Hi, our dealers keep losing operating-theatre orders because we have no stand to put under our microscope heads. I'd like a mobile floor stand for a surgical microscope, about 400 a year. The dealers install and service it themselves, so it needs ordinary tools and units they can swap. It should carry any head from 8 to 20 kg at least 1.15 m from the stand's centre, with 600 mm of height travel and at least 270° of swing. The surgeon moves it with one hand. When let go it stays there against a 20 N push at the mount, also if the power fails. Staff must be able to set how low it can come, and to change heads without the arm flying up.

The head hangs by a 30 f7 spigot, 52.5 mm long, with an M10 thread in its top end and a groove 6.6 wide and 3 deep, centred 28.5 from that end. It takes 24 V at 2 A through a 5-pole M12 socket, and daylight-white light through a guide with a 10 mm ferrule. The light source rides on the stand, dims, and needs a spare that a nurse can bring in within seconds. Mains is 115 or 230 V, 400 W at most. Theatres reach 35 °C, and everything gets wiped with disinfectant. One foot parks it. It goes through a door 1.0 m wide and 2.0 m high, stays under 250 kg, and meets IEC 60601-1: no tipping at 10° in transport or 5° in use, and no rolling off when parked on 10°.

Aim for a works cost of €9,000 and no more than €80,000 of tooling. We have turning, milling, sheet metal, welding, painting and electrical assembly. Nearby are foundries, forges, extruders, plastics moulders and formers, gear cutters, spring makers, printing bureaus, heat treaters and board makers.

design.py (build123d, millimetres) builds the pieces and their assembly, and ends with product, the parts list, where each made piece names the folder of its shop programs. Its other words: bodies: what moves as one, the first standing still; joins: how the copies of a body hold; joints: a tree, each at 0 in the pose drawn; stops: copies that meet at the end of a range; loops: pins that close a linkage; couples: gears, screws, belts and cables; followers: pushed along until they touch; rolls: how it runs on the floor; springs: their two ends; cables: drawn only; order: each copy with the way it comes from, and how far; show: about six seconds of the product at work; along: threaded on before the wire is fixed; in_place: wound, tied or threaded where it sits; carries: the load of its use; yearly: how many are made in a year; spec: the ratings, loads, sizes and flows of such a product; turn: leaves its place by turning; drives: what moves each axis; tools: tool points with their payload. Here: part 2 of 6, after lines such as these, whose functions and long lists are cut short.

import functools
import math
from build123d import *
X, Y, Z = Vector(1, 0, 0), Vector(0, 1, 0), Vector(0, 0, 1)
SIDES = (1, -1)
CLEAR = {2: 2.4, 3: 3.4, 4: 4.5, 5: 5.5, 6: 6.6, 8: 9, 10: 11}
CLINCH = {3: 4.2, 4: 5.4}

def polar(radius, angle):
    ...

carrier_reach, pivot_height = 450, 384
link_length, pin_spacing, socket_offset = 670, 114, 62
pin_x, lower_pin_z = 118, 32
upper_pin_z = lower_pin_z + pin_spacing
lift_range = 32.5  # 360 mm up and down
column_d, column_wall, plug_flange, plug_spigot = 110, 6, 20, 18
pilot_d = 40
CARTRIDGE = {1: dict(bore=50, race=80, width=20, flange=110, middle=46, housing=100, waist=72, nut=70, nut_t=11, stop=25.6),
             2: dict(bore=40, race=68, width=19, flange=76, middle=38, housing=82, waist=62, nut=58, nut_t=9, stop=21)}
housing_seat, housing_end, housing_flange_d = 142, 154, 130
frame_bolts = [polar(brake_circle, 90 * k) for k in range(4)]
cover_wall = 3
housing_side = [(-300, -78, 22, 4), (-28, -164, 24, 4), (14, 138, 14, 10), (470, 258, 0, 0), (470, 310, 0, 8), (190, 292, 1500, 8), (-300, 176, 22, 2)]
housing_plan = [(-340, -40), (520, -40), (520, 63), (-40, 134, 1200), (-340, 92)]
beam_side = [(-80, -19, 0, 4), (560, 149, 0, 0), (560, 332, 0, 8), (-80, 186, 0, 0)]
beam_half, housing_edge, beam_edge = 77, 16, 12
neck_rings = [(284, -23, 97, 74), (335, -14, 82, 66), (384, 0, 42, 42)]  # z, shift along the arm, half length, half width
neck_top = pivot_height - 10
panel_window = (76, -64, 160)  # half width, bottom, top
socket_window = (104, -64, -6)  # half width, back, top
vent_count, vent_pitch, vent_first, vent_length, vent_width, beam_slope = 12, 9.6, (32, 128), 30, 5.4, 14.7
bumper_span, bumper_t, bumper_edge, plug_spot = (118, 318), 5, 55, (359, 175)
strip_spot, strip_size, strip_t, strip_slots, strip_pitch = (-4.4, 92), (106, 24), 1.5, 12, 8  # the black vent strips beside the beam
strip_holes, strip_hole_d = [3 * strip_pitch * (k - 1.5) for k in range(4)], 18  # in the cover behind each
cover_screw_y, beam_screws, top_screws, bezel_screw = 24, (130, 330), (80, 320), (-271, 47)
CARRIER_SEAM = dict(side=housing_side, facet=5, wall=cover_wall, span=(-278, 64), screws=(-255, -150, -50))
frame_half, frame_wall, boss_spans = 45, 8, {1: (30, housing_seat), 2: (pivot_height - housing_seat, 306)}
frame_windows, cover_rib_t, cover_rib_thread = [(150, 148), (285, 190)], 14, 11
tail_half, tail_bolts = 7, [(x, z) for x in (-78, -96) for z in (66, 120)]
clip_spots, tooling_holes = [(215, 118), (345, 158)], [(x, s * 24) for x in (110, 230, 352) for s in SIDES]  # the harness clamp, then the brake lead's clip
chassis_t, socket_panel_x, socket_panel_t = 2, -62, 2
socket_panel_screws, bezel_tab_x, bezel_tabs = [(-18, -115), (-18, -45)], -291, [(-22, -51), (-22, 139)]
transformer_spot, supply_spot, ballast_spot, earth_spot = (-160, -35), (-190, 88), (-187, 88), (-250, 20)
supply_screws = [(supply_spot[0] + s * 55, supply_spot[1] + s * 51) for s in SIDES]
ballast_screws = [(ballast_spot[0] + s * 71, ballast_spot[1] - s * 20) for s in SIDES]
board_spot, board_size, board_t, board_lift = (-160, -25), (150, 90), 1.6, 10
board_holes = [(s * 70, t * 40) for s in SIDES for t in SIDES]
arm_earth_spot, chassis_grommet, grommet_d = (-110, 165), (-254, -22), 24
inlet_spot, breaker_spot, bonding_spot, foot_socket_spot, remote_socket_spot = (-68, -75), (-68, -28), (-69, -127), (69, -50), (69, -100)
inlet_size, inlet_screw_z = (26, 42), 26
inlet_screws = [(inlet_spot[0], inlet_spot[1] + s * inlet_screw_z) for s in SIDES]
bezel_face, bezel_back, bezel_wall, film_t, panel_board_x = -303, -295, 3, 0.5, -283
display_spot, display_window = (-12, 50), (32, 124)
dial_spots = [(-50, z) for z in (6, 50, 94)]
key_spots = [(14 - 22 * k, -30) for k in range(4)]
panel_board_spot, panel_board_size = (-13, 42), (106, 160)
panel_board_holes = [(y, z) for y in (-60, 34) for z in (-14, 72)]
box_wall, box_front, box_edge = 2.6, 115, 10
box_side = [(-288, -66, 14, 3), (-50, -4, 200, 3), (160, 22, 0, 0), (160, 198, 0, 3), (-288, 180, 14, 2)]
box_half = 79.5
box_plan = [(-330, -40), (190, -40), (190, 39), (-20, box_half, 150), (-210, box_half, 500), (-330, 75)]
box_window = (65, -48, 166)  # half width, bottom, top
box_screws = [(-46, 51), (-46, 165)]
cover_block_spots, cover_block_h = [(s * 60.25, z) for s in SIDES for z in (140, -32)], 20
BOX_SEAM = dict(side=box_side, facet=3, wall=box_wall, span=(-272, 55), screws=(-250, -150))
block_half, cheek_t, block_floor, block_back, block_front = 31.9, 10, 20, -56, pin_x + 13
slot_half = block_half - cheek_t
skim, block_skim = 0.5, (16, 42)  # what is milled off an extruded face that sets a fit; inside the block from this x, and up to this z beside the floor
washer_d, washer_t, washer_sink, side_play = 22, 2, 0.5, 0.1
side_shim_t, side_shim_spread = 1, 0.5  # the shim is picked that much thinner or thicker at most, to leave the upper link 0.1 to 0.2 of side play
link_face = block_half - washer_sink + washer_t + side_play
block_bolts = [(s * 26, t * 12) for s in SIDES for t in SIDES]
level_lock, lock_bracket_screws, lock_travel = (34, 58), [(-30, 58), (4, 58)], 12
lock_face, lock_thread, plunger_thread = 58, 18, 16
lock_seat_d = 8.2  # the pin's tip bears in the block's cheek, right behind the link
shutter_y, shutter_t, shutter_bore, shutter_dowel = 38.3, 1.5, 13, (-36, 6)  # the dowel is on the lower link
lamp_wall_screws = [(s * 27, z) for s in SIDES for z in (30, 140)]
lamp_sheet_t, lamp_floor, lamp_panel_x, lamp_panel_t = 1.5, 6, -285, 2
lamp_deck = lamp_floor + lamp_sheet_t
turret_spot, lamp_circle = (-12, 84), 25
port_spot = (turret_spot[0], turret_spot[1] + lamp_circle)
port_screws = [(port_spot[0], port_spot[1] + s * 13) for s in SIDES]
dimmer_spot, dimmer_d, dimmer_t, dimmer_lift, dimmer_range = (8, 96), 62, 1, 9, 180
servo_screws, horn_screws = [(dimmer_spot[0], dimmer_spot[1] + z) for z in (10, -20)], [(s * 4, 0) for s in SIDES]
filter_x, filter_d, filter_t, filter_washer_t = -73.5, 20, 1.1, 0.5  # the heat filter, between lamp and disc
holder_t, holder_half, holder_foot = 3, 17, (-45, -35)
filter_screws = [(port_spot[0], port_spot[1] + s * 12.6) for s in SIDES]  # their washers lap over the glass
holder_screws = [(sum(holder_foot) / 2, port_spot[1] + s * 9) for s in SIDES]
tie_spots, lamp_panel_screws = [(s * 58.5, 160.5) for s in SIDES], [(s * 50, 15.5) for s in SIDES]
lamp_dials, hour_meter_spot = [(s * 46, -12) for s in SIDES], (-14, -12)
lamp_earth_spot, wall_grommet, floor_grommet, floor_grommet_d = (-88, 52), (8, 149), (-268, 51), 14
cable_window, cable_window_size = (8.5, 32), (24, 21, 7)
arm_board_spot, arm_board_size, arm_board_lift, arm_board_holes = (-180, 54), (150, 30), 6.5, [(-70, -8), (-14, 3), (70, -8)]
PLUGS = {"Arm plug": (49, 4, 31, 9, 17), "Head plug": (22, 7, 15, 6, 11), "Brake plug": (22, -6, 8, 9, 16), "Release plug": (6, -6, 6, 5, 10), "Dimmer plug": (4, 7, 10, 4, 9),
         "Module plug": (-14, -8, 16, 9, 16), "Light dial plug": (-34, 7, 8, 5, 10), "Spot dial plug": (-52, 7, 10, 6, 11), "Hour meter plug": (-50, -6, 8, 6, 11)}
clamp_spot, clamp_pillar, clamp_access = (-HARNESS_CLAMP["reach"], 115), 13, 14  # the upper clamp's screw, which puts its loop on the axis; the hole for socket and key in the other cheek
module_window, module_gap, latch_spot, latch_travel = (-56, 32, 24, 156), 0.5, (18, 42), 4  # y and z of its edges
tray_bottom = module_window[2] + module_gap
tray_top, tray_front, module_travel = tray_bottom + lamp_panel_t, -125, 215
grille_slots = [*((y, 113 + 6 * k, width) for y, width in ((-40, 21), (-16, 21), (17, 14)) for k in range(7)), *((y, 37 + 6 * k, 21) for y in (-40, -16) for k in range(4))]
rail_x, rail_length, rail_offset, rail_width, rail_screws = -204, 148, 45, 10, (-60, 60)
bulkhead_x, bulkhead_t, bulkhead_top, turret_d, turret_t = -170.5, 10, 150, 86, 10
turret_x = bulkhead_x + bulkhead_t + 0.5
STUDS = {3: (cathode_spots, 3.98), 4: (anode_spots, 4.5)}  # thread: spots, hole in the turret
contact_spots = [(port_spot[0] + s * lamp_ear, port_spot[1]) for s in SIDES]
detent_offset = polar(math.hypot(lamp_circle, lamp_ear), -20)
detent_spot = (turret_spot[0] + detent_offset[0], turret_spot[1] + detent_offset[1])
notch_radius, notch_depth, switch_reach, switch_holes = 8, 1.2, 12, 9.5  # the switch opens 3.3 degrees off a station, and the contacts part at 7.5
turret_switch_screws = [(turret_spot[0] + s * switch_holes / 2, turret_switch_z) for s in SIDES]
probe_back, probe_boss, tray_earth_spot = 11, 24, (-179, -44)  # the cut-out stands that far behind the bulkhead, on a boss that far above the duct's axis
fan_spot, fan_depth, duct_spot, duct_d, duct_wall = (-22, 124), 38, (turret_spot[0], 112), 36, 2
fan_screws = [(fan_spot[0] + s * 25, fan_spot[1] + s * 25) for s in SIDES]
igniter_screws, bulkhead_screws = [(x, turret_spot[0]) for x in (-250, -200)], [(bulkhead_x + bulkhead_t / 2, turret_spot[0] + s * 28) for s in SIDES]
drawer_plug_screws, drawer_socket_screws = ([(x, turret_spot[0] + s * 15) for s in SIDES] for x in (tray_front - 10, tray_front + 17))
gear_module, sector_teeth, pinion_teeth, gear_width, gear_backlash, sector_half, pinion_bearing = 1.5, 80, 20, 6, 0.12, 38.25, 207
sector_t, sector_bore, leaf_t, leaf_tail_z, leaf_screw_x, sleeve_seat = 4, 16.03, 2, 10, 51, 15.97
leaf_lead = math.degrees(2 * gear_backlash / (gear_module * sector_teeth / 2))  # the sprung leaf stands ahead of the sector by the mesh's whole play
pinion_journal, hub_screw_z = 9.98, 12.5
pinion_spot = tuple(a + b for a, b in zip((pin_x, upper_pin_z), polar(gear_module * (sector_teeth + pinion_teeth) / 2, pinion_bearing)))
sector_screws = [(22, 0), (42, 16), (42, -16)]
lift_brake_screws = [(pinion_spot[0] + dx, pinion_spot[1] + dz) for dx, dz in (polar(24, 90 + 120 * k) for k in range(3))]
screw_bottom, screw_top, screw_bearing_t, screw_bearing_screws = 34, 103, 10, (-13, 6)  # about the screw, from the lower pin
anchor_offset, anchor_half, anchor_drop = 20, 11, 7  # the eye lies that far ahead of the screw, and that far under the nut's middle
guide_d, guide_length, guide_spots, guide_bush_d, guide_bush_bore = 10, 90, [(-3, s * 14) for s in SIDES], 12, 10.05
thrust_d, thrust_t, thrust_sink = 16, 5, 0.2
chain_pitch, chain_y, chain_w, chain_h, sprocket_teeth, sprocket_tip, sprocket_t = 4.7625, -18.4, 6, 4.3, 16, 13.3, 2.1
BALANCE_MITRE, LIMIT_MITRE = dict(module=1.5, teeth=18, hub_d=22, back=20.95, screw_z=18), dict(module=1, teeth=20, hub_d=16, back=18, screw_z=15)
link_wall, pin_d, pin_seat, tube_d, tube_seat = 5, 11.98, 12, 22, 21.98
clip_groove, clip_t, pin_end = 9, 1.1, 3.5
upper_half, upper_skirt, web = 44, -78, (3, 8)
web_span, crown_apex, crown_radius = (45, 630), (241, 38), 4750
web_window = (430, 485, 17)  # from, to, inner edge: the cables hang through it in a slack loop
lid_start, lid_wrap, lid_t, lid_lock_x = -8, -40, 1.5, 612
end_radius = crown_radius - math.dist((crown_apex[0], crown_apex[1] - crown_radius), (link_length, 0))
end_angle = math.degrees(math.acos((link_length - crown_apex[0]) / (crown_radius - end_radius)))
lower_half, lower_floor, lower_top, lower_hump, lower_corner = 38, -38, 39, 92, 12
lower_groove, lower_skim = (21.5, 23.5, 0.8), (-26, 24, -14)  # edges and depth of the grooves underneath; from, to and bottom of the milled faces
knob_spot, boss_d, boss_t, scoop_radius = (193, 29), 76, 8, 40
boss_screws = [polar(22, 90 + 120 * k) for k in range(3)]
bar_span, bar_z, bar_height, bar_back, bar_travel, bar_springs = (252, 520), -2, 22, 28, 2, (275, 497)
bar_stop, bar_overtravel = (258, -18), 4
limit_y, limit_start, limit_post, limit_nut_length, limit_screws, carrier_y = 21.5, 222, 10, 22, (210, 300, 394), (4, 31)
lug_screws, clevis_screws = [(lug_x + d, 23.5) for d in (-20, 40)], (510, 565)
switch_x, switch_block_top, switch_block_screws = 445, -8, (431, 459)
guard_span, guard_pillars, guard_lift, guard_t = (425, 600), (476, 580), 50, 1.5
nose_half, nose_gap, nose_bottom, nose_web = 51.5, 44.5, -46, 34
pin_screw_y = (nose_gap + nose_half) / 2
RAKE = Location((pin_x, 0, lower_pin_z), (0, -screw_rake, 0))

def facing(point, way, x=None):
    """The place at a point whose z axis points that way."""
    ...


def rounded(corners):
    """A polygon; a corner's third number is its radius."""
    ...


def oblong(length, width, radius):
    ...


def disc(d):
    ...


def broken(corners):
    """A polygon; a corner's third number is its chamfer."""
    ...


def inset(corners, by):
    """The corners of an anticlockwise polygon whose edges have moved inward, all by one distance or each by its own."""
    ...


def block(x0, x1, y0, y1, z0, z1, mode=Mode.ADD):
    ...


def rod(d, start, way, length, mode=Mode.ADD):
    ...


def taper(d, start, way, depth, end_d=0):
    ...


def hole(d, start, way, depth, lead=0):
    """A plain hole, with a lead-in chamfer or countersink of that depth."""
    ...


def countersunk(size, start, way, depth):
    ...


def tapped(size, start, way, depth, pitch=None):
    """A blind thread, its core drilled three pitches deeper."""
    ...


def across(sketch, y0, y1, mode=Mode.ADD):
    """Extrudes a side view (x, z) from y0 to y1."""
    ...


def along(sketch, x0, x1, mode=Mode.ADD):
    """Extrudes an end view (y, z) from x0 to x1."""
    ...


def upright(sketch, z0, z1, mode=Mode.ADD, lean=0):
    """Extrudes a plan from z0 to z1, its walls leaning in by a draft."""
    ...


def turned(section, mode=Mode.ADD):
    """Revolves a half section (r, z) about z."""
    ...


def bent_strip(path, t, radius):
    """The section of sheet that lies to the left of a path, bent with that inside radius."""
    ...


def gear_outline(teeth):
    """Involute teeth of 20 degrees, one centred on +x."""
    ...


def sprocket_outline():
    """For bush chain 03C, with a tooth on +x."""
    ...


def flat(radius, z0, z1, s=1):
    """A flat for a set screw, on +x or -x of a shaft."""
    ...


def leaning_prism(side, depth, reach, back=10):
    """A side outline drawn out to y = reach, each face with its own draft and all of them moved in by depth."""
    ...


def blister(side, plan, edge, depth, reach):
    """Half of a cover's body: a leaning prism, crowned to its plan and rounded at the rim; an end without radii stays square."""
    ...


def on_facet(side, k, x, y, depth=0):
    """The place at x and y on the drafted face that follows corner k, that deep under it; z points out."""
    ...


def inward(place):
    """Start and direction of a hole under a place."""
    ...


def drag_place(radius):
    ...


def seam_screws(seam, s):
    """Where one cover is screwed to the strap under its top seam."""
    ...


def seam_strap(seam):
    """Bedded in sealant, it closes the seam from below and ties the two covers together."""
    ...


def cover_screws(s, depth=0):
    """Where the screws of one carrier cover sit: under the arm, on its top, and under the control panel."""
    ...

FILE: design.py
@functools.cache
def carrier_skin(depth):
    """The left half of the carrier arm, that far under its outside: housing and shoulder, beam, and neck."""
    with BuildPart(mode=Mode.PRIVATE) as beam:
        add(leaning_prism(beam_side, depth, beam_half + 10))
        with BuildSketch(Plane.XY.offset(-100)):
            SlotCenterPoint((0, 0), (carrier_reach, 0), 2 * (beam_half - depth))
        extrude(amount=500, mode=Mode.INTERSECT)
        slopes = [f for f in beam.faces() if abs(f.normal_at().Z) > 0.5]
        fillet([e for f in slopes for e in f.edges() if e.bounding_box().max.Y > 0 and e.bounding_box().max.X > 0], beam_edge - depth)
    with BuildPart(mode=Mode.PRIVATE) as neck:
        for k, (z, shift, length, width) in enumerate(neck_rings):
            with BuildSketch(Plane((carrier_reach + shift + depth * 0.1 * k, 0, z), x_dir=-Y, z_dir=Z)):
                Ellipse(width - depth * (1 + 0.1 * k), length - depth * (1 + 0.24 * k) + 0.01)
        loft()
        block(0, 600, -10, 100, 0, 400, Mode.INTERSECT)
    return blister(housing_side, housing_plan, housing_edge, depth, 135) + beam.part + neck.part


def vent_spots():
    return [(vent_first[0] + k * vent_pitch, vent_first[1] + k * vent_pitch * math.tan(math.radians(beam_slope))) for k in range(vent_count)]


def strip_place(s):
    """The middle of a vent strip, on the housing's front; x runs up that face."""
    (x0, z0, *_), (x1, z1, *_) = housing_side[1:3]
    place = on_facet(housing_side, 1, strip_spot[0], s * strip_spot[1])
    return facing(place.position, Plane(place).z_dir, (x1 - x0, 0, z1 - z0))


def strip_hole_places(s):
    return [strip_place(s) * Pos(x, 0) for x in strip_holes]


@functools.cache
def carrier_shell():
    """The left cover as formed and trimmed at its rim."""
    with BuildPart(mode=Mode.PRIVATE) as shell:
        add(carrier_skin(0))
        add(carrier_skin(cover_wall), mode=Mode.SUBTRACT)
        block(-400, 600, 0.2, 200, -300, neck_top, Mode.INTERSECT)
    return shell.part


@functools.cache
def carrier_cover():
    with BuildPart(mode=Mode.PRIVATE) as cover:
        add(carrier_shell())
        half, bottom, top = panel_window
        block(bezel_face - 10, bezel_face + 24, 0, half, bottom, top, Mode.SUBTRACT)
        half, back, top = socket_window
        block(back, 8, 0, half, -200, top, Mode.SUBTRACT)
        hole(column_d + 6, (0, 0, top - 10), Z, 50)
        with BuildSketch(Plane.XZ.offset(-beam_half + 10)):
            with Locations(*vent_spots()):
                SlotOverall(vent_length, vent_width, rotation=85)
        extrude(amount=-12, mode=Mode.SUBTRACT)
        for place in cover_screws(1) + seam_screws(CARRIER_SEAM, 1):
            hole(CLEAR[4], *inward(place * Pos(0, 0, 1)), cover_wall + 2)
        for place in strip_hole_places(1):
            hole(strip_hole_d, *inward(place * Pos(0, 0, 1)), cover_wall + 2)
    return cover.part


def make_left_carrier_cover():
    with BuildPart() as cover:
        add(carrier_cover())
        hole(22, (plug_spot[0], beam_half, plug_spot[1]), -Y, cover_wall)
    return cover.part


def make_right_carrier_cover():
    with BuildPart() as cover:
        mirror(carrier_cover(), Plane.XZ)
    return cover.part


def make_vent_strip():
    """Carries the connector panel's row of slots on up to the shoulder."""
    with BuildPart() as strip:
        with BuildSketch():
            RectangleRounded(*strip_size, 2)
            with GridLocations(strip_pitch, 0, strip_slots, 1):
                SlotOverall(14, 4, rotation=90, mode=Mode.SUBTRACT)
        extrude(amount=strip_t)
    return strip.part


def make_bumper():
    """The pad on the shoulder that the folded suspension arm may touch."""
    (x0, x1), rise = bumper_span, 0.17
    with BuildPart() as bumper:
        add(blister(housing_side, housing_plan, housing_edge, -bumper_t, 145))
        add(blister(housing_side, housing_plan, housing_edge, -0.15, 140), mode=Mode.SUBTRACT)
        extrude(Plane.XZ.offset(-bumper_edge) * rounded([(x0, 222, 8), (x1, 222 + rise * (x1 - x0), 8), (x1, 330), (x0, 330)]), 85, dir=Y, taper=1, mode=Mode.INTERSECT)
    return bumper.part


def boss_place(n):
    """A place on a swivel's axis at the face that its housing is bolted to; z points out of the frame."""
    return Location((0, 0, boss_spans[1][1])) if n == 1 else Location((carrier_reach, 0, boss_spans[2][0]), (180, 0, 0))


def both_ways(side, half):
    """A side outline drawn out to both sides of the parting, with draft."""
    with BuildPart(mode=Mode.PRIVATE) as body:
        add(leaning_prism(side, 0, half, 0))
        mirror(about=Plane.XZ)
    return body.part


def cover_rib_middle(place):
    """Half way down the thread of a cover's screw, on which the rib that takes it is centred."""
    return (place * Pos(0, 0, -cover_rib_thread / 2)).position


@functools.cache
def frame_body():
    """The frame's outside as cast, with stock on the faces of its two bosses."""
    with BuildPart(mode=Mode.PRIVATE) as body:
        add(both_ways([(0, 36, 0, 2), (74, 42, 0, 2), (376, 138, 0, 2), (380, 245, 0, 2), (carrier_reach, 245, 0, 0), (carrier_reach, 300, 0, 2), (372, 284, 0, 2), (74, 214, 0, 2), (70, 139, 0, 2), (0, 139, 0, 0)], frame_half))
        for n, x, stock in ((1, 0, (0, 4)), (2, carrier_reach, (4, 0))):
            z0, z1 = boss_spans[n][0] - stock[0], boss_spans[n][1] + stock[1]
            with BuildPart():
                add(both_ways([(x - 70, z0, 0, 2), (x + 70, z0, 0, 0), (x + 70, z1, 0, 2), (x - 70, z1, 0, 0)], 70))
                rod(housing_flange_d, (x, 0, z0), Z, z1 - z0, Mode.INTERSECT)
        add(both_ways([(-106, 52, 0, 2), (-56, 46, 0, 0), (-56, 138, 0, 2), (-106, 134, 0, 2)], tail_half))
        for left, right in zip(cover_screws(1, cover_wall)[:4], cover_screws(-1, cover_wall)):
            x, _, z = cover_rib_middle(left)
            (x0, x1), low, high = (x - s * cover_rib_t / 2 for s in SIDES), z - 60, z + 60
            with BuildPart():
                add(both_ways([(x0, low, 0, 2), (x1, low, 0, 2), (x1, high, 0, 2), (x0, high, 0, 2)], cover_screw_y + 10))
                for place in (left, right):
                    split(bisect_by=Plane(place), keep=Keep.BOTTOM)
    return body.part


def frame_cores(prints=0):
    """The room inside the beam with its windows, and the two cored bores."""
    with BuildPart(mode=Mode.PRIVATE) as beam:
        across(rounded([(40, 48), (73, 51, 20), (368, 146, 10), (368, 273, 10), (82, 206, 10), (79, 131, 8), (40, 131)]), frame_wall - frame_half, frame_half - frame_wall)
        fillet([e for f in beam.faces().filter_by(Axis.Y) for e in f.edges()], 4)
        hole(housing_flange_d, (0, 0, 0), Z, housing_seat)
        with BuildSketch(Plane.XZ):
            with Locations(*frame_windows):
                SlotOverall(96, 60, rotation=beam_slope)
        extrude(amount=frame_half + 1 + prints, both=True)
    return [beam.part, *(Solid.make_cylinder(CARTRIDGE[n]["housing"] / 2 - 3, z1 - z0 + 10 + 2 * prints, Plane((x, 0, z0 - 5 - prints))) for n, x, (z0, z1) in zip((1, 2), (0, carrier_reach), boss_spans.values()))]


def make_carrier_frame():
    with BuildPart() as frame:
        add(frame_body())
        add(frame_cores(), mode=Mode.SUBTRACT)
        for n in (1, 2):
            place = boss_place(n)
            hole(housing_flange_d + 4, place.position, Plane(place).z_dir, 6)
            hole(CARTRIDGE[n]["housing"], *inward(place), boss_spans[n][1] - boss_spans[n][0] + 1, 1)
            hole(22, *inward(place * Pos(0, 0, -housing_seat) * drag_place(80)), 45)
            for x, y in frame_bolts:
                tapped(6, *inward(place * Pos(x, y)), 14)
        for x, y in tooling_holes:
            hole(CLEAR[6], (x, y, 0), Z, pivot_height)
        for x, z in tail_bolts:
            hole(6, (x, tail_half, z), -Y, 2 * tail_half)
        for x, z in clip_spots:
            hole(4, (x, frame_half, z), -Y, frame_wall)
        for s in SIDES:
            for place in cover_screws(s, cover_wall)[:4]:
                tapped(4, *inward(place), cover_rib_thread)
    return frame.part


def make_chassis():
    y0, y1, back = tail_half, tail_half + chassis_t, bezel_tab_x + 15
    with BuildPart() as chassis:
        across(rounded([(back, -64), (-230, -84, 10), (-72, -136), (-72, 200, 10), (back, 152)]), y0, y1)
        upright(bent_strip([(socket_panel_x, -32), (socket_panel_x, y1), (-72, y1)], chassis_t, 2), -130, -30)
        for y, z in bezel_tabs:
            upright(bent_strip([(back, y1), (bezel_tab_x, y1), (bezel_tab_x, y - 10)], chassis_t, 2), z - 9, z + 9)
            hole(CLEAR[4], (bezel_tab_x, y, z), X, chassis_t)
        for y, z in socket_panel_screws:
            hole(CLINCH[4], (socket_panel_x, y, z), -X, chassis_t)
        standoffs = [(board_spot[0] + x, board_spot[1] + z) for x, z in board_holes]
        for spots, d in ((tail_bolts + [transformer_spot], CLEAR[6]), (supply_screws + ballast_screws + [earth_spot, arm_earth_spot], CLINCH[4]), (standoffs, CLINCH[3]), ([chassis_grommet], grommet_d)):
            for x, z in spots:
                hole(d, (x, y0, z), Y, chassis_t)
    return chassis.part


def make_connector_panel():
    """Its side returns and its roof, which is notched round the column, make the recess a closed pocket."""
    half, top, t, x = socket_window[0] - 1, socket_window[2] - 1, socket_panel_t, socket_panel_x
    bend, bottom, mouth = 2 * t, -146, -14
    with BuildPart() as panel:
        with BuildSketch(Plane.YZ.offset(x)):
            add(rounded([(bend - half, bottom), (half - bend, bottom), (half - bend, top - bend), (bend - half, top - bend)]))
            with Locations(*[(s * 88.5, -134 + 8 * k) for s in SIDES for k in range(15)]):
                SlotOverall(10, 4, mode=Mode.SUBTRACT)
            with Locations(inlet_spot):  # power entry module, IEC 60320 C14
                RectangleRounded(inlet_size[0] + 0.6, inlet_size[1] + 0.6, 1, mode=Mode.SUBTRACT)
            with Locations(breaker_spot):
                RectangleRounded(22.4, 22.4, 1, mode=Mode.SUBTRACT)
            for spots, d in ((socket_panel_screws, CLEAR[4]), (inlet_screws, CLINCH[3]), ([bonding_spot], 6.2), ([foot_socket_spot, remote_socket_spot], 18.2)):
                with Locations(*spots):
                    Circle(d / 2, mode=Mode.SUBTRACT)
        extrude(amount=t)
        for s in SIDES:
            upright(bent_strip([(x, s * (half - bend - 1)), (x, s * half), (x + bend + 1, s * half)][::-s], t, t), bottom + 1, top - bend - 1)
            across(rounded([(x + bend + 1, bottom + 1), (-33, bottom + 1, 18), (mouth, top - bend + 1.5), (x + bend + 1, top - bend + 1.5)]), s * (half - t), s * half)
            across(bent_strip([(x + bend + 1, top), (x, top), (x, top - bend - 1)], t, t), s * 18, s * (half - bend - 1))
            roof = rounded([(x + bend + 1, s * 18), (mouth + 5, s * 18), (mouth, s * (half - bend + 1.5)), (x + bend + 1, s * (half - bend + 1.5))])
            upright(roof - disc(column_d + 4), top - t, top)
    return panel.part


def panel_openings():
    with BuildSketch(mode=Mode.PRIVATE) as openings:
        with Locations(display_spot):
            RectangleRounded(*display_window, 2)
        with Locations(*dial_spots):
            Circle(3.5)
        with Locations(*key_spots):
            Circle(5)
    return openings.sketch


def bezel_plate(depth=0):
    """The bezel's outside, or the room that far inside it."""
    half, bottom, top = panel_window
    with BuildPart(mode=Mode.PRIVATE) as plate:
        outline = rounded(inset([(-half, bottom, 5.5), (half, bottom, 5.5), (half, top, 5.5), (-half, top, 5.5)], 0.6 + depth))
        extrude(Plane.YZ.offset(bezel_back) * outline, bezel_back - bezel_face - depth, dir=-X, taper=1.5)
        fillet(plate.faces().sort_by(Axis.X)[0].edges(), 1 if depth else 2.5)
    return plate.part


def bezel_ramp(s):
    """What lies above the underside of the tab that takes one cover's rearmost screw."""
    bottom, front, y = panel_window[1], bezel_screw[0] + 15, s * bezel_screw[1]
    with BuildPart(mode=Mode.PRIVATE) as ramp:
        across(rounded([(bezel_face + 1, bottom + 1), (bezel_back, bottom + 0.6), (bezel_back + 12, bottom - 14), (bezel_back + 13, bottom - 30), (front, bottom - 30), (front, bottom + 20), (bezel_face + 1, bottom + 20)]), y - 12, y + 12)
        split(bisect_by=Plane(cover_screws(s, cover_wall)[4]), keep=Keep.BOTTOM)
    return ramp.part


def bezel_tab(s):
    root, end, y = bezel_face + bezel_wall, bezel_screw[0] + 9, s * bezel_screw[1]
    with BuildPart(mode=Mode.PRIVATE) as tab:
        add(bezel_ramp(s))
        add(Pos(inward(cover_screws(s)[4])[1] * 4) * bezel_ramp(s), mode=Mode.SUBTRACT)
        upright(rounded([(root, y - 8), (end, y - 7), (end, y + 7), (root, y + 8)]), -200, 0, Mode.INTERSECT)
    return tab.part


def bezel_moulding():
    root = bezel_face + bezel_wall
    with BuildPart(mode=Mode.PRIVATE) as bezel:
        add(bezel_plate())
        add(bezel_plate(bezel_wall), mode=Mode.SUBTRACT)
        for spots, end, pilot in ((bezel_tabs, bezel_tab_x, 2.8), (panel_board_holes, panel_board_x, 2.3)):
            for y, z in spots:
                extrude(Plane.YZ.offset(root) * Pos(y, z) * disc(2.7 * pilot), end - root, taper=1)
                taper(pilot + 0.1, (end, y, z), -X, end - root + 0.5, pilot - 0.25)
        add([bezel_tab(s) for s in SIDES])
        along(panel_openings(), bezel_face, root, Mode.SUBTRACT)
    return bezel.part


def make_bezel():
    with BuildPart() as bezel:
        add(bezel_moulding())
        for s in SIDES:
            hole(5, *inward(cover_screws(s, cover_wall)[4]), 5)
    return bezel.part


def make_keypad_film():
    with BuildPart() as film:
        along(rounded([(-68, -44, 3), (34, -44, 3), (34, 122, 3), (-68, 122, 3)]), bezel_face, bezel_face - film_t)
        along(panel_openings(), bezel_face, bezel_face - film_t, Mode.SUBTRACT)
    return film.part


def make_legend_film():
    with BuildPart() as film:
        along(rounded([(42, -44, 3), (64, -44, 3), (64, 122, 3), (42, 122, 3)]), bezel_face, bezel_face - film_t)
    return film.part


def bare_board(size, holes):
    with BuildPart() as board:
        with BuildSketch():
            Rectangle(*size)
            with Locations(*holes):
                Circle(1.6, mode=Mode.SUBTRACT)
        extrude(amount=board_t)
    return board.part


def on_panel_board(spot):
    """A spot of the control panel as its board has it, seen from the operator."""
    return panel_board_spot[0] - spot[0], spot[1] - panel_board_spot[1]


def make_control_board():
    return bare_board(board_size, board_holes)


def make_arm_board():
    with BuildPart() as board:
        add(bare_board(arm_board_size, arm_board_holes))
        with BuildSketch():
            for name, pins in (("Brake plug", 2), ("Module plug", 4)):
                with Locations(PLUGS[name][:2]), GridLocations(3.96, 0, pins, 1):
                    Circle(0.85)
        extrude(amount=board_t, mode=Mode.SUBTRACT)
    return board.part


def make_panel_board():
    with BuildPart() as board:
        add(bare_board(panel_board_size, [on_panel_board(spot) for spot in panel_board_holes]))
        with BuildSketch():
            with Locations(*[on_panel_board((y, z + s * 5.6)) for y, z in dial_spots for s in SIDES]):
                SlotOverall(2.8, 1.5)
        extrude(amount=board_t, mode=Mode.SUBTRACT)
    return board.part


def knob(d, height, bore, depth, edge, screw, screw_z):
    with BuildPart() as part:
        turned(rounded([(bore / 2, 0), (d / 2, 0, 0.8), (d / 2 - height * 0.03, height, edge), (0, height), (0, depth), (bore / 2, depth)]))
        hole(screw, (d / 2, 0, screw_z), -X, d / 2)
        if d - bore > 5 * screw:
            hole(CLEAR[screw], (d / 2, 0, screw_z), -X, d / 2 - bore / 2 - 2.5 * screw)
    return part.part


def make_dial_knob():
    return knob(20, 13, 6.05, 10, 2, 3, 5)


# Pivot block and lamp box

def make_pivot_block():
    raw, through, (skim_x, skim_z) = slot_half - skim, cheek_t + skim, block_skim
    with BuildPart() as pivot:
        across(rounded([(block_back, 0, 3), (72, 0, 3), (84, 12, 9), (block_front, 12, 14), (block_front, upper_pin_z + 16, 12), (90, upper_pin_z + 16, 20), (60, 174, 20), (block_back, 174, 3)]), -block_half, block_half)
        block(block_back, block_front, -raw, raw, block_floor, 200, Mode.SUBTRACT)
        upright(Pos(72 + 50, 0) * oblong(100, 2 * slot_half, 8.5), 0, skim_z, Mode.SUBTRACT)
        along(Pos(0, skim_z - 12 + 100) * oblong(2 * slot_half, 200, 10.5), skim_x, block_front, Mode.SUBTRACT)
        hole(pilot_d, (0, 0, 0), Z, 5, 0.5)
        hole(22, (0, 0, 0), Z, block_floor)
        for x, y in block_bolts:
            hole(CLEAR[8], (x, y, 0), Z, block_floor)
        for s in SIDES:
            face, way = s * block_half, -s * Y
            for z in (lower_pin_z, upper_pin_z):
                hole(washer_d + 0.1, (pin_x, face, z), way, washer_sink)
                hole(15.97, (pin_x, face - s * washer_sink, z), way, cheek_t, 0.5)
            hole(21.98, (pinion_spot[0], face, pinion_spot[1]), way, 6, 0.5)
            hole(19, (pinion_spot[0], face, pinion_spot[1]), way, cheek_t)
            for x, z in screw_bearing_spots():
                countersunk(5, (x, face, z), way, cheek_t)
            for x, z in box_screws:
                hole(4, (x, face, z), way, through)
        for x, z in lift_brake_screws:
            countersunk(4, (x, block_half, z), -Y, cheek_t)
        for x, z in lock_bracket_screws:
            hole(8, (x, block_half, z), -Y, through)
        hole(lock_seat_d, (level_lock[0], block_half, level_lock[1]), -Y, cheek_t)
        hole(4, (clamp_spot[0], block_half, clamp_spot[1]), -Y, through)
        hole(clamp_access, (clamp_spot[0], -block_half, clamp_spot[1]), Y, through, 0.5)
        for y, z in lamp_wall_screws:
            tapped(5, (block_back, y, z), X, 11)
    return pivot.part


def screw_bearing_spots():
    return [tuple((RAKE * Pos(x, 0, z)).position)[::2] for x in screw_bearing_screws for z in (screw_bottom - screw_bearing_t / 2, screw_top + screw_bearing_t / 2)]


def make_lock_bracket():
    x, z = level_lock
    back, foot = (lock_bracket_screws[0][0] + s * 9 for s in (-1, 1))
    with BuildPart() as bracket:
        across(rounded([(back, z - 13, 4), (x + 14, z - 13, 10), (x + 14, z + 13, 10), (back, z + 13, 4)]), block_half, lock_face)
        block(foot, x + 20, block_half, lock_face - lock_thread, z - 20, z + 20, Mode.SUBTRACT)
        hole(16, (x, lock_face, z), -Y, lock_thread)
        for x, z in lock_bracket_screws:
            hole(CLEAR[8], (x, lock_face, z), -Y, 30)
    return bracket.part


def dowel_from_hub(lift):
    """The shutter's dowel on the lower link, as seen from the shutter's hub at that lift."""
    return Vector(shutter_dowel).rotate(Axis.Z, lift) + Vector(pin_x, lower_pin_z) - Vector(lock_bracket_screws[1])


def shutter_angle(lift):
    return math.degrees(math.atan2(dowel_from_hub(lift).Y, dowel_from_hub(lift).X))

def make_shutter():
    """The lower link swings it under the level lock's pin, and its hole lets the pin through only with the arm level."""
    near, far = dowel_from_hub(0).length - 1.5, dowel_from_hub(lift_range).length + 1
    with BuildPart() as shutter:
        with BuildSketch():
            add(rounded([(-10.5, -10.5, 10), (far + 5.5, -5.5, 5), (far + 5.5, 5.5, 5), (52, 6, 10), (36, 22, 8), (-10.5, 10.5, 8)]))
            Circle(shutter_bore / 2 + 0.1, mode=Mode.SUBTRACT)
            with Locations(polar(level_lock[0] - lock_bracket_screws[1][0], -shutter_angle(0))):
                Circle(4.25, mode=Mode.SUBTRACT)
            with Locations(((near + far) / 2, 0)):
                SlotCenterToCenter(far - near, 4.3, mode=Mode.SUBTRACT)
        extrude(amount=shutter_t)
    return shutter.part


def make_shutter_hub():
    """The lock bracket's front foot, on whose neck the shutter turns."""
    shoulder, top = shutter_y - 0.1 - block_half, lock_face - lock_thread - block_half
    with BuildPart() as hub:
        turned(broken([(4.25, 0), (10, 0, 0.3), (10, shoulder), (shutter_bore / 2, shoulder), (shutter_bore / 2, top, 0.2), (4.25, top)]))
    return hub.part


def make_screw_bearing():
    with BuildPart() as bearing:
        upright(Pos(sum(screw_bearing_screws) / 2, 0) * oblong(29, 2 * slot_half, 1), 0, screw_bearing_t)
        hole(thrust_d + 0.1, (0, 0, screw_bearing_t), -Z, thrust_t + thrust_sink, 0.3)
        hole(8.03, (0, 0, 0), Z, screw_bearing_t, 0.3)
        for spot in guide_spots:
            hole(guide_d - 0.03, (*spot, screw_bearing_t), -Z, screw_bearing_t, 0.3)
            taper(guide_d + 0.57, (*spot, 0), Z, 0.3, guide_d - 0.03)
        for s in SIDES:
            for x in screw_bearing_screws:
                tapped(5, (x, s * slot_half, screw_bearing_t / 2), -s * Y, 8)
    return bearing.part


balance_thread, balance_foot = screw_top - screw_bottom + 2 * thrust_sink - 0.04, screw_bottom - thrust_sink + 0.02


def make_balance_screw():  # M12
    length, tail, screw = balance_thread, 11 - balance_foot, BALANCE_MITRE["screw_z"] - balance_foot
    with BuildPart() as part:
        turned(broken([(0, tail), (3.99, tail, 0.5), (3.99, 0), (6, 0, 1), (6, length, 1), (3.99, length), (3.99, length + screw_bearing_t, 0.5), (0, length + screw_bearing_t)]))
        flat(3.99, screw - 3.5, screw + 3.5)
    return part.part


def make_anchor():
    """The nut that carries the gas spring's eye; it slides in PTFE-lined bushes on two rods, which take the spring's thrust. Thread and gears are greased."""
    half = [(-11.5, 5.2, 2.6), (10, 5.2), (10, 13, 2), (-14, 13, 4.2), (-14, slot_half - 0.5, 3), (-anchor_offset - 11, slot_half - 0.5, 3)]
    with BuildPart() as anchor:
        upright(rounded(half + [(c[0], -c[1], *c[2:]) for c in half[::-1]]), -anchor_drop - 9, anchor_half)
        block(-anchor_offset - 11, -8, -slot_half, slot_half, -anchor_drop - 9, -anchor_half, Mode.SUBTRACT)
        hole(7.98, (0, 13, -anchor_drop), -Y, 26, 0.4)
        hole(12, (-anchor_offset, 0, anchor_half), -Z, 2 * anchor_half)
        for x, y in guide_spots:
            hole(guide_bush_d, (x - anchor_offset, y, anchor_half), -Z, 2 * anchor_half, 0.3)
    return anchor.part


def countershaft_section():
    half, near, far = slot_half - 0.15, chain_y - sprocket_t / 2, chain_y + sprocket_t / 2
    return broken([(6.015, -half, 0.3), (8.5, -half, 0.4), (8.5, near), (sprocket_tip, near), (sprocket_tip, far), (8.5, far), (8.5, 10.95), (7.52, 10.95), (7.52, half, 0.4), (6.15, half, 0.3), (6.15, 9), (6.015, 8.5)])


def make_countershaft():
    """Turns on the lower pin, with a sprocket at one end and a knurled seat for a mitre gear at the other; under the gear, its bore is relieved."""
    with BuildPart() as sleeve:
        turned(countershaft_section())
        upright(sprocket_outline(), -slot_half, slot_half, Mode.INTERSECT)
    return sleeve.part


def sector_blank():
    tip = gear_module * (sector_teeth / 2 + 1)
    with BuildSketch(mode=Mode.PRIVATE) as blank:
        add(rounded([(-15, -13, 12), polar(tip - 4, -sector_half), polar(2 * tip, -sector_half), polar(2 * tip, sector_half), polar(tip - 4, sector_half), (-15, 13, 12)]))
        Circle(tip, mode=Mode.INTERSECT)
    return blank.sketch


def make_sector():
    with BuildPart() as sector:
        upright(sector_blank(), 0, sector_t)
        extrude(gear_outline(sector_teeth), sector_t, dir=Z, mode=Mode.INTERSECT)
        hole(sector_bore, (0, 0, 0), Z, sector_t)
        for x, y in sector_screws:
            hole(5, (x, y, 0), Z, sector_t)
    return sector.part


def leaf_blank():
    tail = rounded([(-6, -6), (9, -8), (23, leaf_tail_z, 8), (leaf_screw_x + 4, leaf_tail_z, 1), (leaf_screw_x + 4, leaf_tail_z + 3.5, 1), (20, 19, 30), (-12, 18, 6)])
    with BuildSketch(mode=Mode.PRIVATE) as blank:
        add(sector_blank())
        add(tail, rotation=-pinion_bearing - leaf_lead)
    return blank.sketch


def make_sector_leaf():
    """The sprung half of the split sector. A set screw bends its tail by a third of a turn, 330 N: its teeth press the pinion against the sector's with 17 N m."""
    with BuildPart() as leaf:
        upright(leaf_blank(), 0, leaf_t)
        extrude(gear_outline(sector_teeth), leaf_t, dir=Z, mode=Mode.INTERSECT)
        hole(sector_bore, (0, 0, 0), Z, leaf_t)
        for x, y in sector_screws:
            hole(CLEAR[6], (x, y, 0), Z, leaf_t)
    return leaf.part


def pinion_section(stock=0):
    tip, face, journal = gear_module * (pinion_teeth / 2 + 1), link_face - 0.3, pinion_journal / 2 + stock
    return broken([(0, -block_half), (journal, -block_half, 0.5 + stock), (journal, block_half), (6.5, block_half), (6.5, face), (tip, face), (tip, face + gear_width), (0, face + gear_width)])


def make_pinion_shaft():
    """Slides into its bearings with retaining compound; the brake's hub is set along its two flats to an air gap of 0.2."""
    with BuildPart() as pinion:
        turned(pinion_section())
        extrude(Plane.XY.offset(-50) * gear_outline(pinion_teeth), 100, dir=Z, mode=Mode.INTERSECT)
        with PolarLocations(0, 2, 0, 180):
            flat(pinion_journal / 2, hub_screw_z - 4, hub_screw_z + 4)
    return pinion.part


def make_pin_spacer():
    """Pressed into the upper link's left wall from inside, down on the shim that sets the side play; drawn from the face that runs on the thrust washer."""
    flange, end, seat = upper_half - link_wall + skim - side_shim_t - link_face, upper_half - side_shim_spread - link_face, sleeve_seat / 2 + 0.02
    with BuildPart() as spacer:
        turned(broken([(pin_seat / 2, 0, 0.3), (washer_d / 2, 0, 0.5), (washer_d / 2, flange), (seat, flange), (seat, end, 0.5), (pin_seat / 2, end, 0.3)]))
    return spacer.part


def make_sector_sleeve():
    """Pressed into the upper link's right wall; it centres the sector and its leaf."""
    end, seat = upper_half - link_face - 0.1, sleeve_seat / 2 + 0.02
    with BuildPart() as sleeve:
        turned(broken([(pin_seat / 2, 0, 0.3), (seat - 0.02, 0, 0.3), (seat - 0.02, sector_t + leaf_t - 0.5), (seat, sector_t + leaf_t - 0.1), (seat, end), (pin_seat / 2, end, 0.3)]))
    return sleeve.part


@functools.cache
def box_skin(depth):
    return blister(box_side, box_plan, box_edge, depth, 90)


@functools.cache
def box_shell():
    """The left half of the lamp box as formed and trimmed at its rim and front."""
    with BuildPart(mode=Mode.PRIVATE) as shell:
        add(box_skin(0))
        add(box_skin(box_wall), mode=Mode.SUBTRACT)
        block(-400, box_front, 0.2, 200, -200, 300, Mode.INTERSECT)
    return shell.part


def box_cover():
    with BuildPart(mode=Mode.PRIVATE) as cover:
        add(box_shell())
        half, bottom, top = box_window
        block(lamp_panel_x - 15, lamp_panel_x + 10, 0, half, bottom, top, Mode.SUBTRACT)
        block(block_back - 3, box_front, 0, upper_half + 2, -30, 40, Mode.SUBTRACT)
        for x, z in box_screws:
            hole(CLEAR[4], (x, box_half, z), -Y, box_wall)
        for place in seam_screws(BOX_SEAM, 1):
            hole(CLEAR[4], *inward(place * Pos(0, 0, 1)), box_wall + 2)
    return cover.part


def make_left_lamp_cover():
    with BuildPart() as cover:
        add(box_cover())
        hole(20, (level_lock[0], box_half, level_lock[1]), -Y, 25)
    return cover.part


def make_right_lamp_cover():
    with BuildPart() as cover:
        mirror(box_cover(), Plane.XZ)
    return cover.part


def make_lamp_strap():
    return seam_strap(BOX_SEAM)


def make_cover_block():
    """Bonded into a lamp cover's rear corner, and screwed to the lamp panel."""
    (x0, y0), (x1, y1, _) = inset(box_plan, box_wall)[-1], inset(box_plan, box_wall)[-2]
    wall, y = lambda x: (x, y0 + (y1 - y0) * (x - x0) / (x1 - x0)), cover_block_spots[0][0]
    with BuildPart() as part:
        upright(rounded([(lamp_panel_x, y - 4), (-270, y - 4), (-250, y + 8), wall(-250), wall(-274), (-280, y + 4, 6.5), (lamp_panel_x, y + 4)]), -cover_block_h / 2, cover_block_h / 2)
        tapped(3, (lamp_panel_x, y, 0), X, 9)
    return part.part


def rail_screw_spots():
    return [(rail_x + x, turret_spot[0] + s * rail_offset) for s in SIDES for x in rail_screws]


def arm_board_standoffs():
    return [(arm_board_spot[0] + x, arm_board_spot[1] + y) for x, y in arm_board_holes]


def make_lamp_chassis():
    with BuildPart() as chassis:
        across(bent_strip([(lamp_panel_x, module_window[2] - 2), (lamp_panel_x, lamp_floor), (block_back, lamp_floor), (block_back, 166)], lamp_sheet_t, 1.5), -63, 63)
        with BuildSketch(Plane.YZ.offset(block_back)):
            for spots, d in ((lamp_wall_screws, CLEAR[5]), (tie_spots, CLEAR[4]), (port_screws + holder_screws, CLEAR[3]), (servo_screws, CLEAR[2]), ([dimmer_spot], 13), ([port_spot], 14), ([wall_grommet], grommet_d)):
                with Locations(*spots):
                    Circle(d / 2)
            with Locations(cable_window):
                RectangleRounded(*cable_window_size)
        extrude(amount=-lamp_sheet_t, mode=Mode.SUBTRACT)
        for y, z in lamp_panel_screws:
            hole(CLINCH[3], (lamp_panel_x, y, z), X, lamp_sheet_t)
        for spots, d in ((rail_screw_spots() + drawer_socket_screws, CLEAR[4]), (arm_board_standoffs(), CLINCH[3]), ([lamp_earth_spot], CLINCH[4]), ([floor_grommet], floor_grommet_d)):
            for x, y in spots:
                hole(d, (x, y, lamp_floor), Z, lamp_sheet_t)
    return chassis.part


def module_outline(by):
    y0, y1, z0, z1 = module_window
    return inset([(y0, z0, 0), (y1, z0, 0), (y1, z1, 3), (y0, z1, 3)], by)


def make_lamp_panel():
    half, bottom, top = box_window
    with BuildPart() as panel:
        with BuildSketch(Plane.YZ.offset(lamp_panel_x)):
            add(rounded(inset([(-half, bottom, 3), (half, bottom, 3), (half, top, 3), (-half, top, 3)], 0.5)))
            add(rounded(module_outline(0)), mode=Mode.SUBTRACT)
            for spots, d in ((tie_spots, CLEAR[4]), (lamp_panel_screws + cover_block_spots, CLEAR[3]), (lamp_dials, 7.2)):
                with Locations(*spots):
                    Circle(d / 2, mode=Mode.SUBTRACT)
            with Locations(hour_meter_spot):
                RectangleRounded(26.4, 8.4, 0.5, mode=Mode.SUBTRACT)
        extrude(amount=-lamp_panel_t)
    return panel.part


def make_tie_rod():
    length = block_back - lamp_sheet_t - lamp_panel_x
    with BuildPart() as tie:
        rod(8, (0, 0, 0), Z, length)
        tapped(4, (0, 0, 0), Z, 11)
        tapped(4, (0, 0, length), -Z, 11)
    return tie.part


def make_dimmer_disc():
    """Its slot, which widens from 1 mm to the full beam, passes before the light guide's port; drawn fully open, with the port on +x."""
    radius, steps = math.dist(port_spot, dimmer_spot), 8
    edge = lambda s: [polar(radius + s * (4.5 - 4 * k / steps), -(dimmer_range - 15) * k / steps) for k in range(steps + 1)]
    with BuildPart() as dimmer:
        with BuildSketch():
            Circle(dimmer_d / 2)
            with BuildLine():
                outer, inner = edge(1), edge(-1)
                for run in (outer, inner):
                    for k in range(0, steps, 2):
                        ThreePointArc(*run[k:k + 3])
                ThreePointArc(outer[0], (radius, 4.5), inner[0])
                Line(outer[-1], inner[-1])
            make_face(mode=Mode.SUBTRACT)
            with Locations(*horn_screws):
                Circle(CLEAR[2] / 2, mode=Mode.SUBTRACT)
        extrude(amount=dimmer_t)
    return dimmer.part


def make_filter_holder():
    """Stands on the lamp wall beside the dimmer disc, and reaches round it into the beam."""
    (y, z), wall = port_spot, block_back - lamp_sheet_t
    low, high = z - holder_half, z + holder_half
    with BuildPart() as holder:
        along(rounded([(holder_foot[0], low, 2), (y + holder_half, low, 12), (y + holder_half, high, 12), (holder_foot[0], high, 2)]), filter_x, wall)
        block(filter_x + holder_t, wall, holder_foot[1], y + holder_half, low, high, Mode.SUBTRACT)
        hole(filter_d - 2, (filter_x, y, z), X, holder_t)
        hole(filter_d + 0.2, (filter_x, y, z), X, filter_t)
        for spot in filter_screws:
            hole(3, (filter_x, *spot), X, holder_t)
        for spot in holder_screws:
            tapped(3, (wall, *spot), -X, 9)
    return holder.part


def make_module_rail():
    """Drawn from the chassis floor, with its groove toward +y."""
    half, floor, groove = rail_width / 2, tray_bottom - lamp_deck - 0.05, rail_offset - (module_window[1] - module_window[0]) / 2 + module_gap - 0.2
    with BuildPart() as rail:
        block(-rail_length / 2, rail_length / 2, -half, half, 0, floor + lamp_panel_t + 3.5)
        block(-rail_length / 2, rail_length / 2, groove, half, floor, floor + lamp_panel_t + 0.5, Mode.SUBTRACT)
        for x in rail_screws:
            tapped(4, (x, 0, 0), Z, 11)
    return rail.part


def make_module_tray():
    """The module's face with its grilles, bent from one sheet with the floor that slides in the rails."""
    (y0, _, _), (y1, _, _), *top = module_outline(module_gap)
    face, t = lamp_panel_x - lamp_panel_t, lamp_panel_t
    with BuildPart() as tray:
        across(bent_strip([(face, tray_bottom + 6), (face, tray_bottom), (face + 6, tray_bottom)], t, t), y0, y1)
        upright(broken([(face + 6, y0), (tray_front, y0, 3), (tray_front, y1, 3), (face + 6, y1)]), tray_bottom, tray_top)
        with BuildSketch(Plane.YZ.offset(face)):
            add(rounded([(y0, tray_bottom + 6), (y1, tray_bottom + 6), *top]))
            for y, z, width in grille_slots:
                with Locations((y, z)):
                    SlotOverall(width, 4, mode=Mode.SUBTRACT)
            for spots, d in ((fan_screws, CLEAR[4]), ([turret_spot], 12)):
                with Locations(*spots):
                    Circle(d / 2, mode=Mode.SUBTRACT)
            with Locations(latch_spot):
                Rectangle(16.4, 14.4, mode=Mode.SUBTRACT)
        extrude(amount=t)
        for x, y in igniter_screws + bulkhead_screws + drawer_plug_screws:
            countersunk(3, (x, y, tray_bottom), Z, t)
        hole(4, (*tray_earth_spot, tray_bottom), Z, t)  # for the earth stud, round which the coat is masked
    return tray.part


def make_bulkhead():
    """Insulates the two contacts behind the working lamp, bears the turret's shaft, and leads the air into the duct."""
    y, face = turret_spot[0], bulkhead_x + bulkhead_t
    half = [(12, tray_top + 8, 3.5), (12, tray_top), (36, tray_top), (turret_d / 2, tray_top + 14, 8), (turret_d / 2, 122, 8), (14, bulkhead_top, 8)]
    with BuildPart() as bulkhead:
        along(rounded([(y + c[0], *c[1:]) for c in half] + [(y - c[0], *c[1:]) for c in half[::-1]]), bulkhead_x, face)
        for spots, d in (([duct_spot], duct_d), ([turret_spot], 12.2), (contact_spots + [detent_spot], 6)):
            for spot in spots:
                hole(d, (bulkhead_x, *spot), X, bulkhead_t)
        for spot in bulkhead_screws:
            tapped(3, (*spot, tray_top), Z, 12)
        for spot in turret_switch_screws:
            tapped(2, (face, *spot), -X, 7)
    return bulkhead.part


def make_lamp_duct():
    """All of the fan's air is drawn through it, from the fins of the working lamp and past the thermal cut-out; drawn from the fan's face, along its axis."""
    length, (u, v) = bulkhead_x - lamp_panel_x - fan_depth, (duct_spot[0] - fan_spot[0], duct_spot[1] - fan_spot[1])
    with BuildPart() as duct:
        upright(oblong(60, 60, 4), 0, 3)
        hole(54, (0, 0, 0), Z, 3)
        foot, boss = v + duct_d / 2, v + probe_boss
        along(rounded([(foot, length - 28), (boss, length - 2 * probe_back + 2), (boss, length), (foot, length)]), u - 6, u + 6)
        for wall, mode in ((duct_wall, Mode.ADD), (0, Mode.SUBTRACT)):
            loft([Pos(0, 0, 3) * disc(54 + 2 * wall), Pos(u, v, 38) * disc(duct_d + 2 * wall), Pos(u, v, length) * disc(duct_d + 2 * wall)], ruled=True, mode=mode)
        hole(7, (u, boss, length - probe_back), -Y, 8)
        for y, z in fan_screws:
            hole(CLEAR[4], (y - fan_spot[0], z - fan_spot[1], 0), Z, 3)
    return duct.part


def make_turret():
    """Carries the working lamp and its backup on four studs, whose heads lie flush in its back; only the lamp at the port meets the contacts.
    Only then does the turret switch's plunger drop into one of the two notches in its rim."""
    with BuildPart() as turret:
        with BuildSketch():
            Circle(turret_d / 2)
            with PolarLocations(0, 2):
                add(rounded([(10, -8, 5), (19, -18, 6), (31, -15, 6), (36, 0, 20), (31, 15, 6), (19, 18, 6), (10, 8, 5)]), mode=Mode.SUBTRACT)
            with PolarLocations(turret_d / 2 - notch_depth + notch_radius, 2):
                Circle(notch_radius, mode=Mode.SUBTRACT)
        extrude(amount=turret_t)
        hole(10, (0, 0, turret_t), -Z, turret_t, 0.4)
        hole(5, (0, turret_d / 2, turret_t / 2), -Y, turret_d / 2)
        hole(CLEAR[5], (0, turret_d / 2, turret_t / 2), -Y, turret_d / 2 - 20)
        for spots, d in STUDS.values():
            for spot in spots:
                hole(d, (*spot, 0), Z, turret_t)
                hole(6, (*spot, 0), Z, 2)
        for s in SIDES:
            hole(3, (s * detent_offset[1], -s * detent_offset[0], 0), Z, 2)
    return turret.part


turret_body = turret_x - lamp_panel_x - 2
turret_flats = ((1.5, 8.5), (-turret_body - 15, -turret_body - 8))


def make_turret_shaft():
    """An insulator, so that no ignition pulse reaches the knob."""
    with BuildPart() as shaft:
        turned(broken([(0, -turret_body - 19), (4.98, -turret_body - 19, 0.5), (4.98, -turret_body), (6, -turret_body), (6, 0), (4.98, 0), (4.98, turret_t, 0.5), (0, turret_t)]))
        for span in turret_flats:
            flat(4.98, *span)
    return shaft.part


def make_turret_knob():
    return knob(45, 22, 10.05, 15, 5, 5, 7)


# Suspension arm

def crown(x):
    """Height of the upper link's walls at x."""
    return crown_apex[1] - crown_radius + math.sqrt(crown_radius ** 2 - (x - crown_apex[0]) ** 2)


def on_lid(x, lift=lid_t):
    lean = math.asin((x - crown_apex[0]) / crown_radius)
    return facing((x, 0, crown(x)), (math.sin(lean), 0, math.cos(lean))) * Pos(0, 0, lift)


def upper_link_section():
    inner, top = upper_half - link_wall, crown_apex[1] + 1
    half = [(inner, web[0], 1), (inner, upper_skirt), (upper_half, upper_skirt), (upper_half, top), (inner, top), (inner, web[1], 1)]
    return rounded(half + [(-c[0], *c[1:]) for c in half[::-1]])


def sector_place(offset):
    """The sector's frame in the upper link, that far to the right of the middle."""
    return Plane.XZ.offset(offset).location * Rot(0, 0, pinion_bearing)


def make_upper_link():
    end = link_length + 20
    with BuildPart() as link:
        along(upper_link_section(), -55, end)
        with BuildSketch(Plane.XZ) as side:
            on_end = lambda angle: tuple(Vector(link_length, 0) + Vector(polar(end_radius, angle)))[:2]
            add(rounded([(-55, upper_skirt, 10), (link_length - 52, upper_skirt, 10), on_end(lid_wrap), (link_length, 0), (link_length + 42 / math.tan(math.radians(end_angle)), 42), (10, 42), (-32, 24, 20), (-55, -2, 20)]))
            with Locations((crown_apex[0], crown_apex[1] - crown_radius)):
                Circle(crown_radius, mode=Mode.INTERSECT)
            with Locations((link_length, 0)):
                Circle(end_radius)
            SlotArc(Edge.make_circle(pin_spacing, Plane((*knob_spot, 0)), 270 - lift_range, 270 + lift_range), 2 * scoop_radius, mode=Mode.SUBTRACT)
        extrude(amount=upper_half, both=True, mode=Mode.INTERSECT)
        inner, (x0, x1, edge) = upper_half - link_wall, web_window
        upright(rounded([(-70, -inner - skim), (web_span[0], -inner - skim, 7), (web_span[0], inner + skim, 7), (-70, inner + skim)]), upper_skirt, crown_apex[1], Mode.SUBTRACT)
        upright(rounded([(end + 10, inner), (web_span[1], inner, 7), (web_span[1], -inner, 7), (end + 10, -inner)]), web[0] - 2, web[1] + 2, Mode.SUBTRACT)
        for s in SIDES:
            upright(Pos((x0 + x1) / 2, s * (edge + inner - 2) / 2) * oblong(x1 - x0, inner - 2 - edge, 7), web[0] - 2, web[1] + 2, Mode.SUBTRACT)
        for x, d in ((0, sleeve_seat), (link_length, tube_seat)):
            hole(d, (x, upper_half, 0), -Y, 2 * upper_half, 0.4)
        for x, y in sector_screws:
            countersunk(5, *inward(sector_place(upper_half) * Pos(x, y)), link_wall)
        for spots, d in ((lug_screws, CLEAR[6]), ([(x, 0) for x in clevis_screws], CLEAR[8]), ([(crown_apex[0], 0)], 4), ([(leaf_screw_x, -link_face - leaf_t / 2)], 5)):
            for x, y in spots:
                hole(d, (x, y, web[1]), -Z, web[1] - web[0])
        hole(4, *inward(on_lid(lid_lock_x)), 30)
    return link.part


def make_duct_lid():
    """Follows the crown, and wraps round the link's end."""
    round_end = lambda lift, angle: tuple(Vector(link_length, 0) + Vector(polar(end_radius + lift, angle)))[:2]
    with BuildPart() as lid:
        with BuildSketch(Plane.XZ):
            with BuildLine():
                for lift in (0, lid_t):
                    ThreePointArc(*(tuple(on_lid(x, lift).position)[::2] for x in (lid_start, crown_apex[0])), round_end(lift, end_angle))
                    ThreePointArc(*(round_end(lift, angle) for angle in (end_angle, 0, lid_wrap)))
                Line(*(tuple(on_lid(lid_start, lift).position)[::2] for lift in (0, lid_t)))
                Line(round_end(0, lid_wrap), round_end(lid_t, lid_wrap))
            make_face()
        extrude(amount=upper_half, both=True)
        for x in (crown_apex[0], lid_lock_x):
            hole(CLEAR[4], *inward(on_lid(x, lid_t + 1)), lid_t + 2)
    return lid.part


def lower_link_section():
    inner = lower_half - link_wall
    near, far, depth = lower_groove
    groove = [(near, lower_floor), ((near + far) / 2, lower_floor + depth), (far, lower_floor)]
    half = [*groove, (lower_half, lower_floor, lower_corner), (lower_half, lower_hump), (inner, lower_hump), (inner, lower_floor + link_wall, lower_corner - link_wall)]
    return rounded(half + [(-c[0], *c[1:]) for c in half[::-1]])


lock_hole = (level_lock[0] - pin_x, level_lock[1] - lower_pin_z)


def make_lower_link():
    end, tail = link_length + 22, lock_hole[0] - 13
    with BuildPart() as link:
        along(lower_link_section(), tail, end)
        outline = [(12, lower_floor), (end - 46, lower_floor), (end, -14, 16), (end, 20, 16), (600, lower_top, 40), (420, lower_top, 20), (365, lower_hump), (115, lower_hump), (50, lower_top, 20)]
        across(rounded(outline + [(tail, lower_top, 12), (tail, lower_top - 25, 12), (-26, -16, 30)]), -lower_half, lower_half, Mode.INTERSECT)
        across(rounded([(-24, -60), (-24, 60), (tail - 5, 60), (tail - 5, -60)]), -lower_half, 0, Mode.SUBTRACT)
        x0, x1, bottom = lower_skim
        upright(Pos((x0 + x1) / 2, 0) * oblong(x1 - x0, 2 * link_face, 7), bottom, lower_hump, Mode.SUBTRACT)
        for (x, z), d in ((lock_hole, 8.1), (shutter_dowel, 3.97)):
            hole(d, (x, lower_half, z), -Y, link_wall)
        for s in SIDES:
            face, way = s * lower_half, -s * Y
            hole(pin_seat, (0, face, 0), way, link_wall, 0.4)
            hole(tube_seat, (link_length, face, 0), way, link_wall, 0.4)
            hole(12, (knob_spot[0], face, knob_spot[1]), way, link_wall)
            for x, z in boss_screws:
                hole(4, (knob_spot[0] + x, face, knob_spot[1] + z), way, link_wall)
        with BuildSketch(Plane.XZ):
            with Locations((sum(bar_span) / 2, bar_z)):
                RectangleRounded(bar_span[1] - bar_span[0], bar_height, 4.5)
        extrude(amount=lower_half, both=True, mode=Mode.SUBTRACT)
        for x, y in limit_screw_spots() + [(x, 0) for x in switch_block_screws]:
            countersunk(5, (x, y, lower_floor), Z, link_wall)
        for x, y in [bar_stop] + [(x, 0) for x in guard_pillars]:
            hole(4, (x, y, lower_floor), Z, link_wall)
    return link.part


def limit_screw_spots():
    return [(x, 13) for x in limit_screws]


def pin_section(half, grooves, stock=0):
    """A pin's half section; a groove is (from, to, diameter)."""
    r = pin_d / 2 + stock
    notches = [corner for z0, z1, d in grooves for corner in ((r, z0), (d / 2, z0), (d / 2, z1), (r, z1))]
    return broken([(0, -half), (r, -half, 1 + stock), *notches, (r, half, 1 + stock), (0, half)])


def clipped(half):
    """Half length and grooves of a pin that has a clip outside each wall of its link."""
    near, far = half + 0.1, half + clip_t + 0.2
    return half + pin_end, [(-far, -near, clip_groove), (near, far, clip_groove)]


# Each pin is pushed in by hand; those of the nose lie flush, and a set screw stands in their groove
PINS = {"upper": clipped(upper_half), "lower": clipped(lower_half), "nose": (nose_half, [(pin_screw_y - 1.6, pin_screw_y + 1.6, 10)])}


def link_pin(name):
    with BuildPart() as pin:
        turned(pin_section(*PINS[name]))
    return pin.part


def make_upper_pin():
    return link_pin("upper")


def make_lower_pin():
    return link_pin("lower")


def make_nose_pin():
    return link_pin("nose")


def make_bearing_tube():
    half = nose_gap - 0.1
    end = [(6.5, half - 10), (7.99, half - 10), (7.99, half, 0.4), (tube_d / 2 + 0.02, half, 0.6)]
    with BuildPart() as tube:
        turned(broken(end + [(r, -z, *c) for r, z, *c in end[::-1]]))
    return tube.part
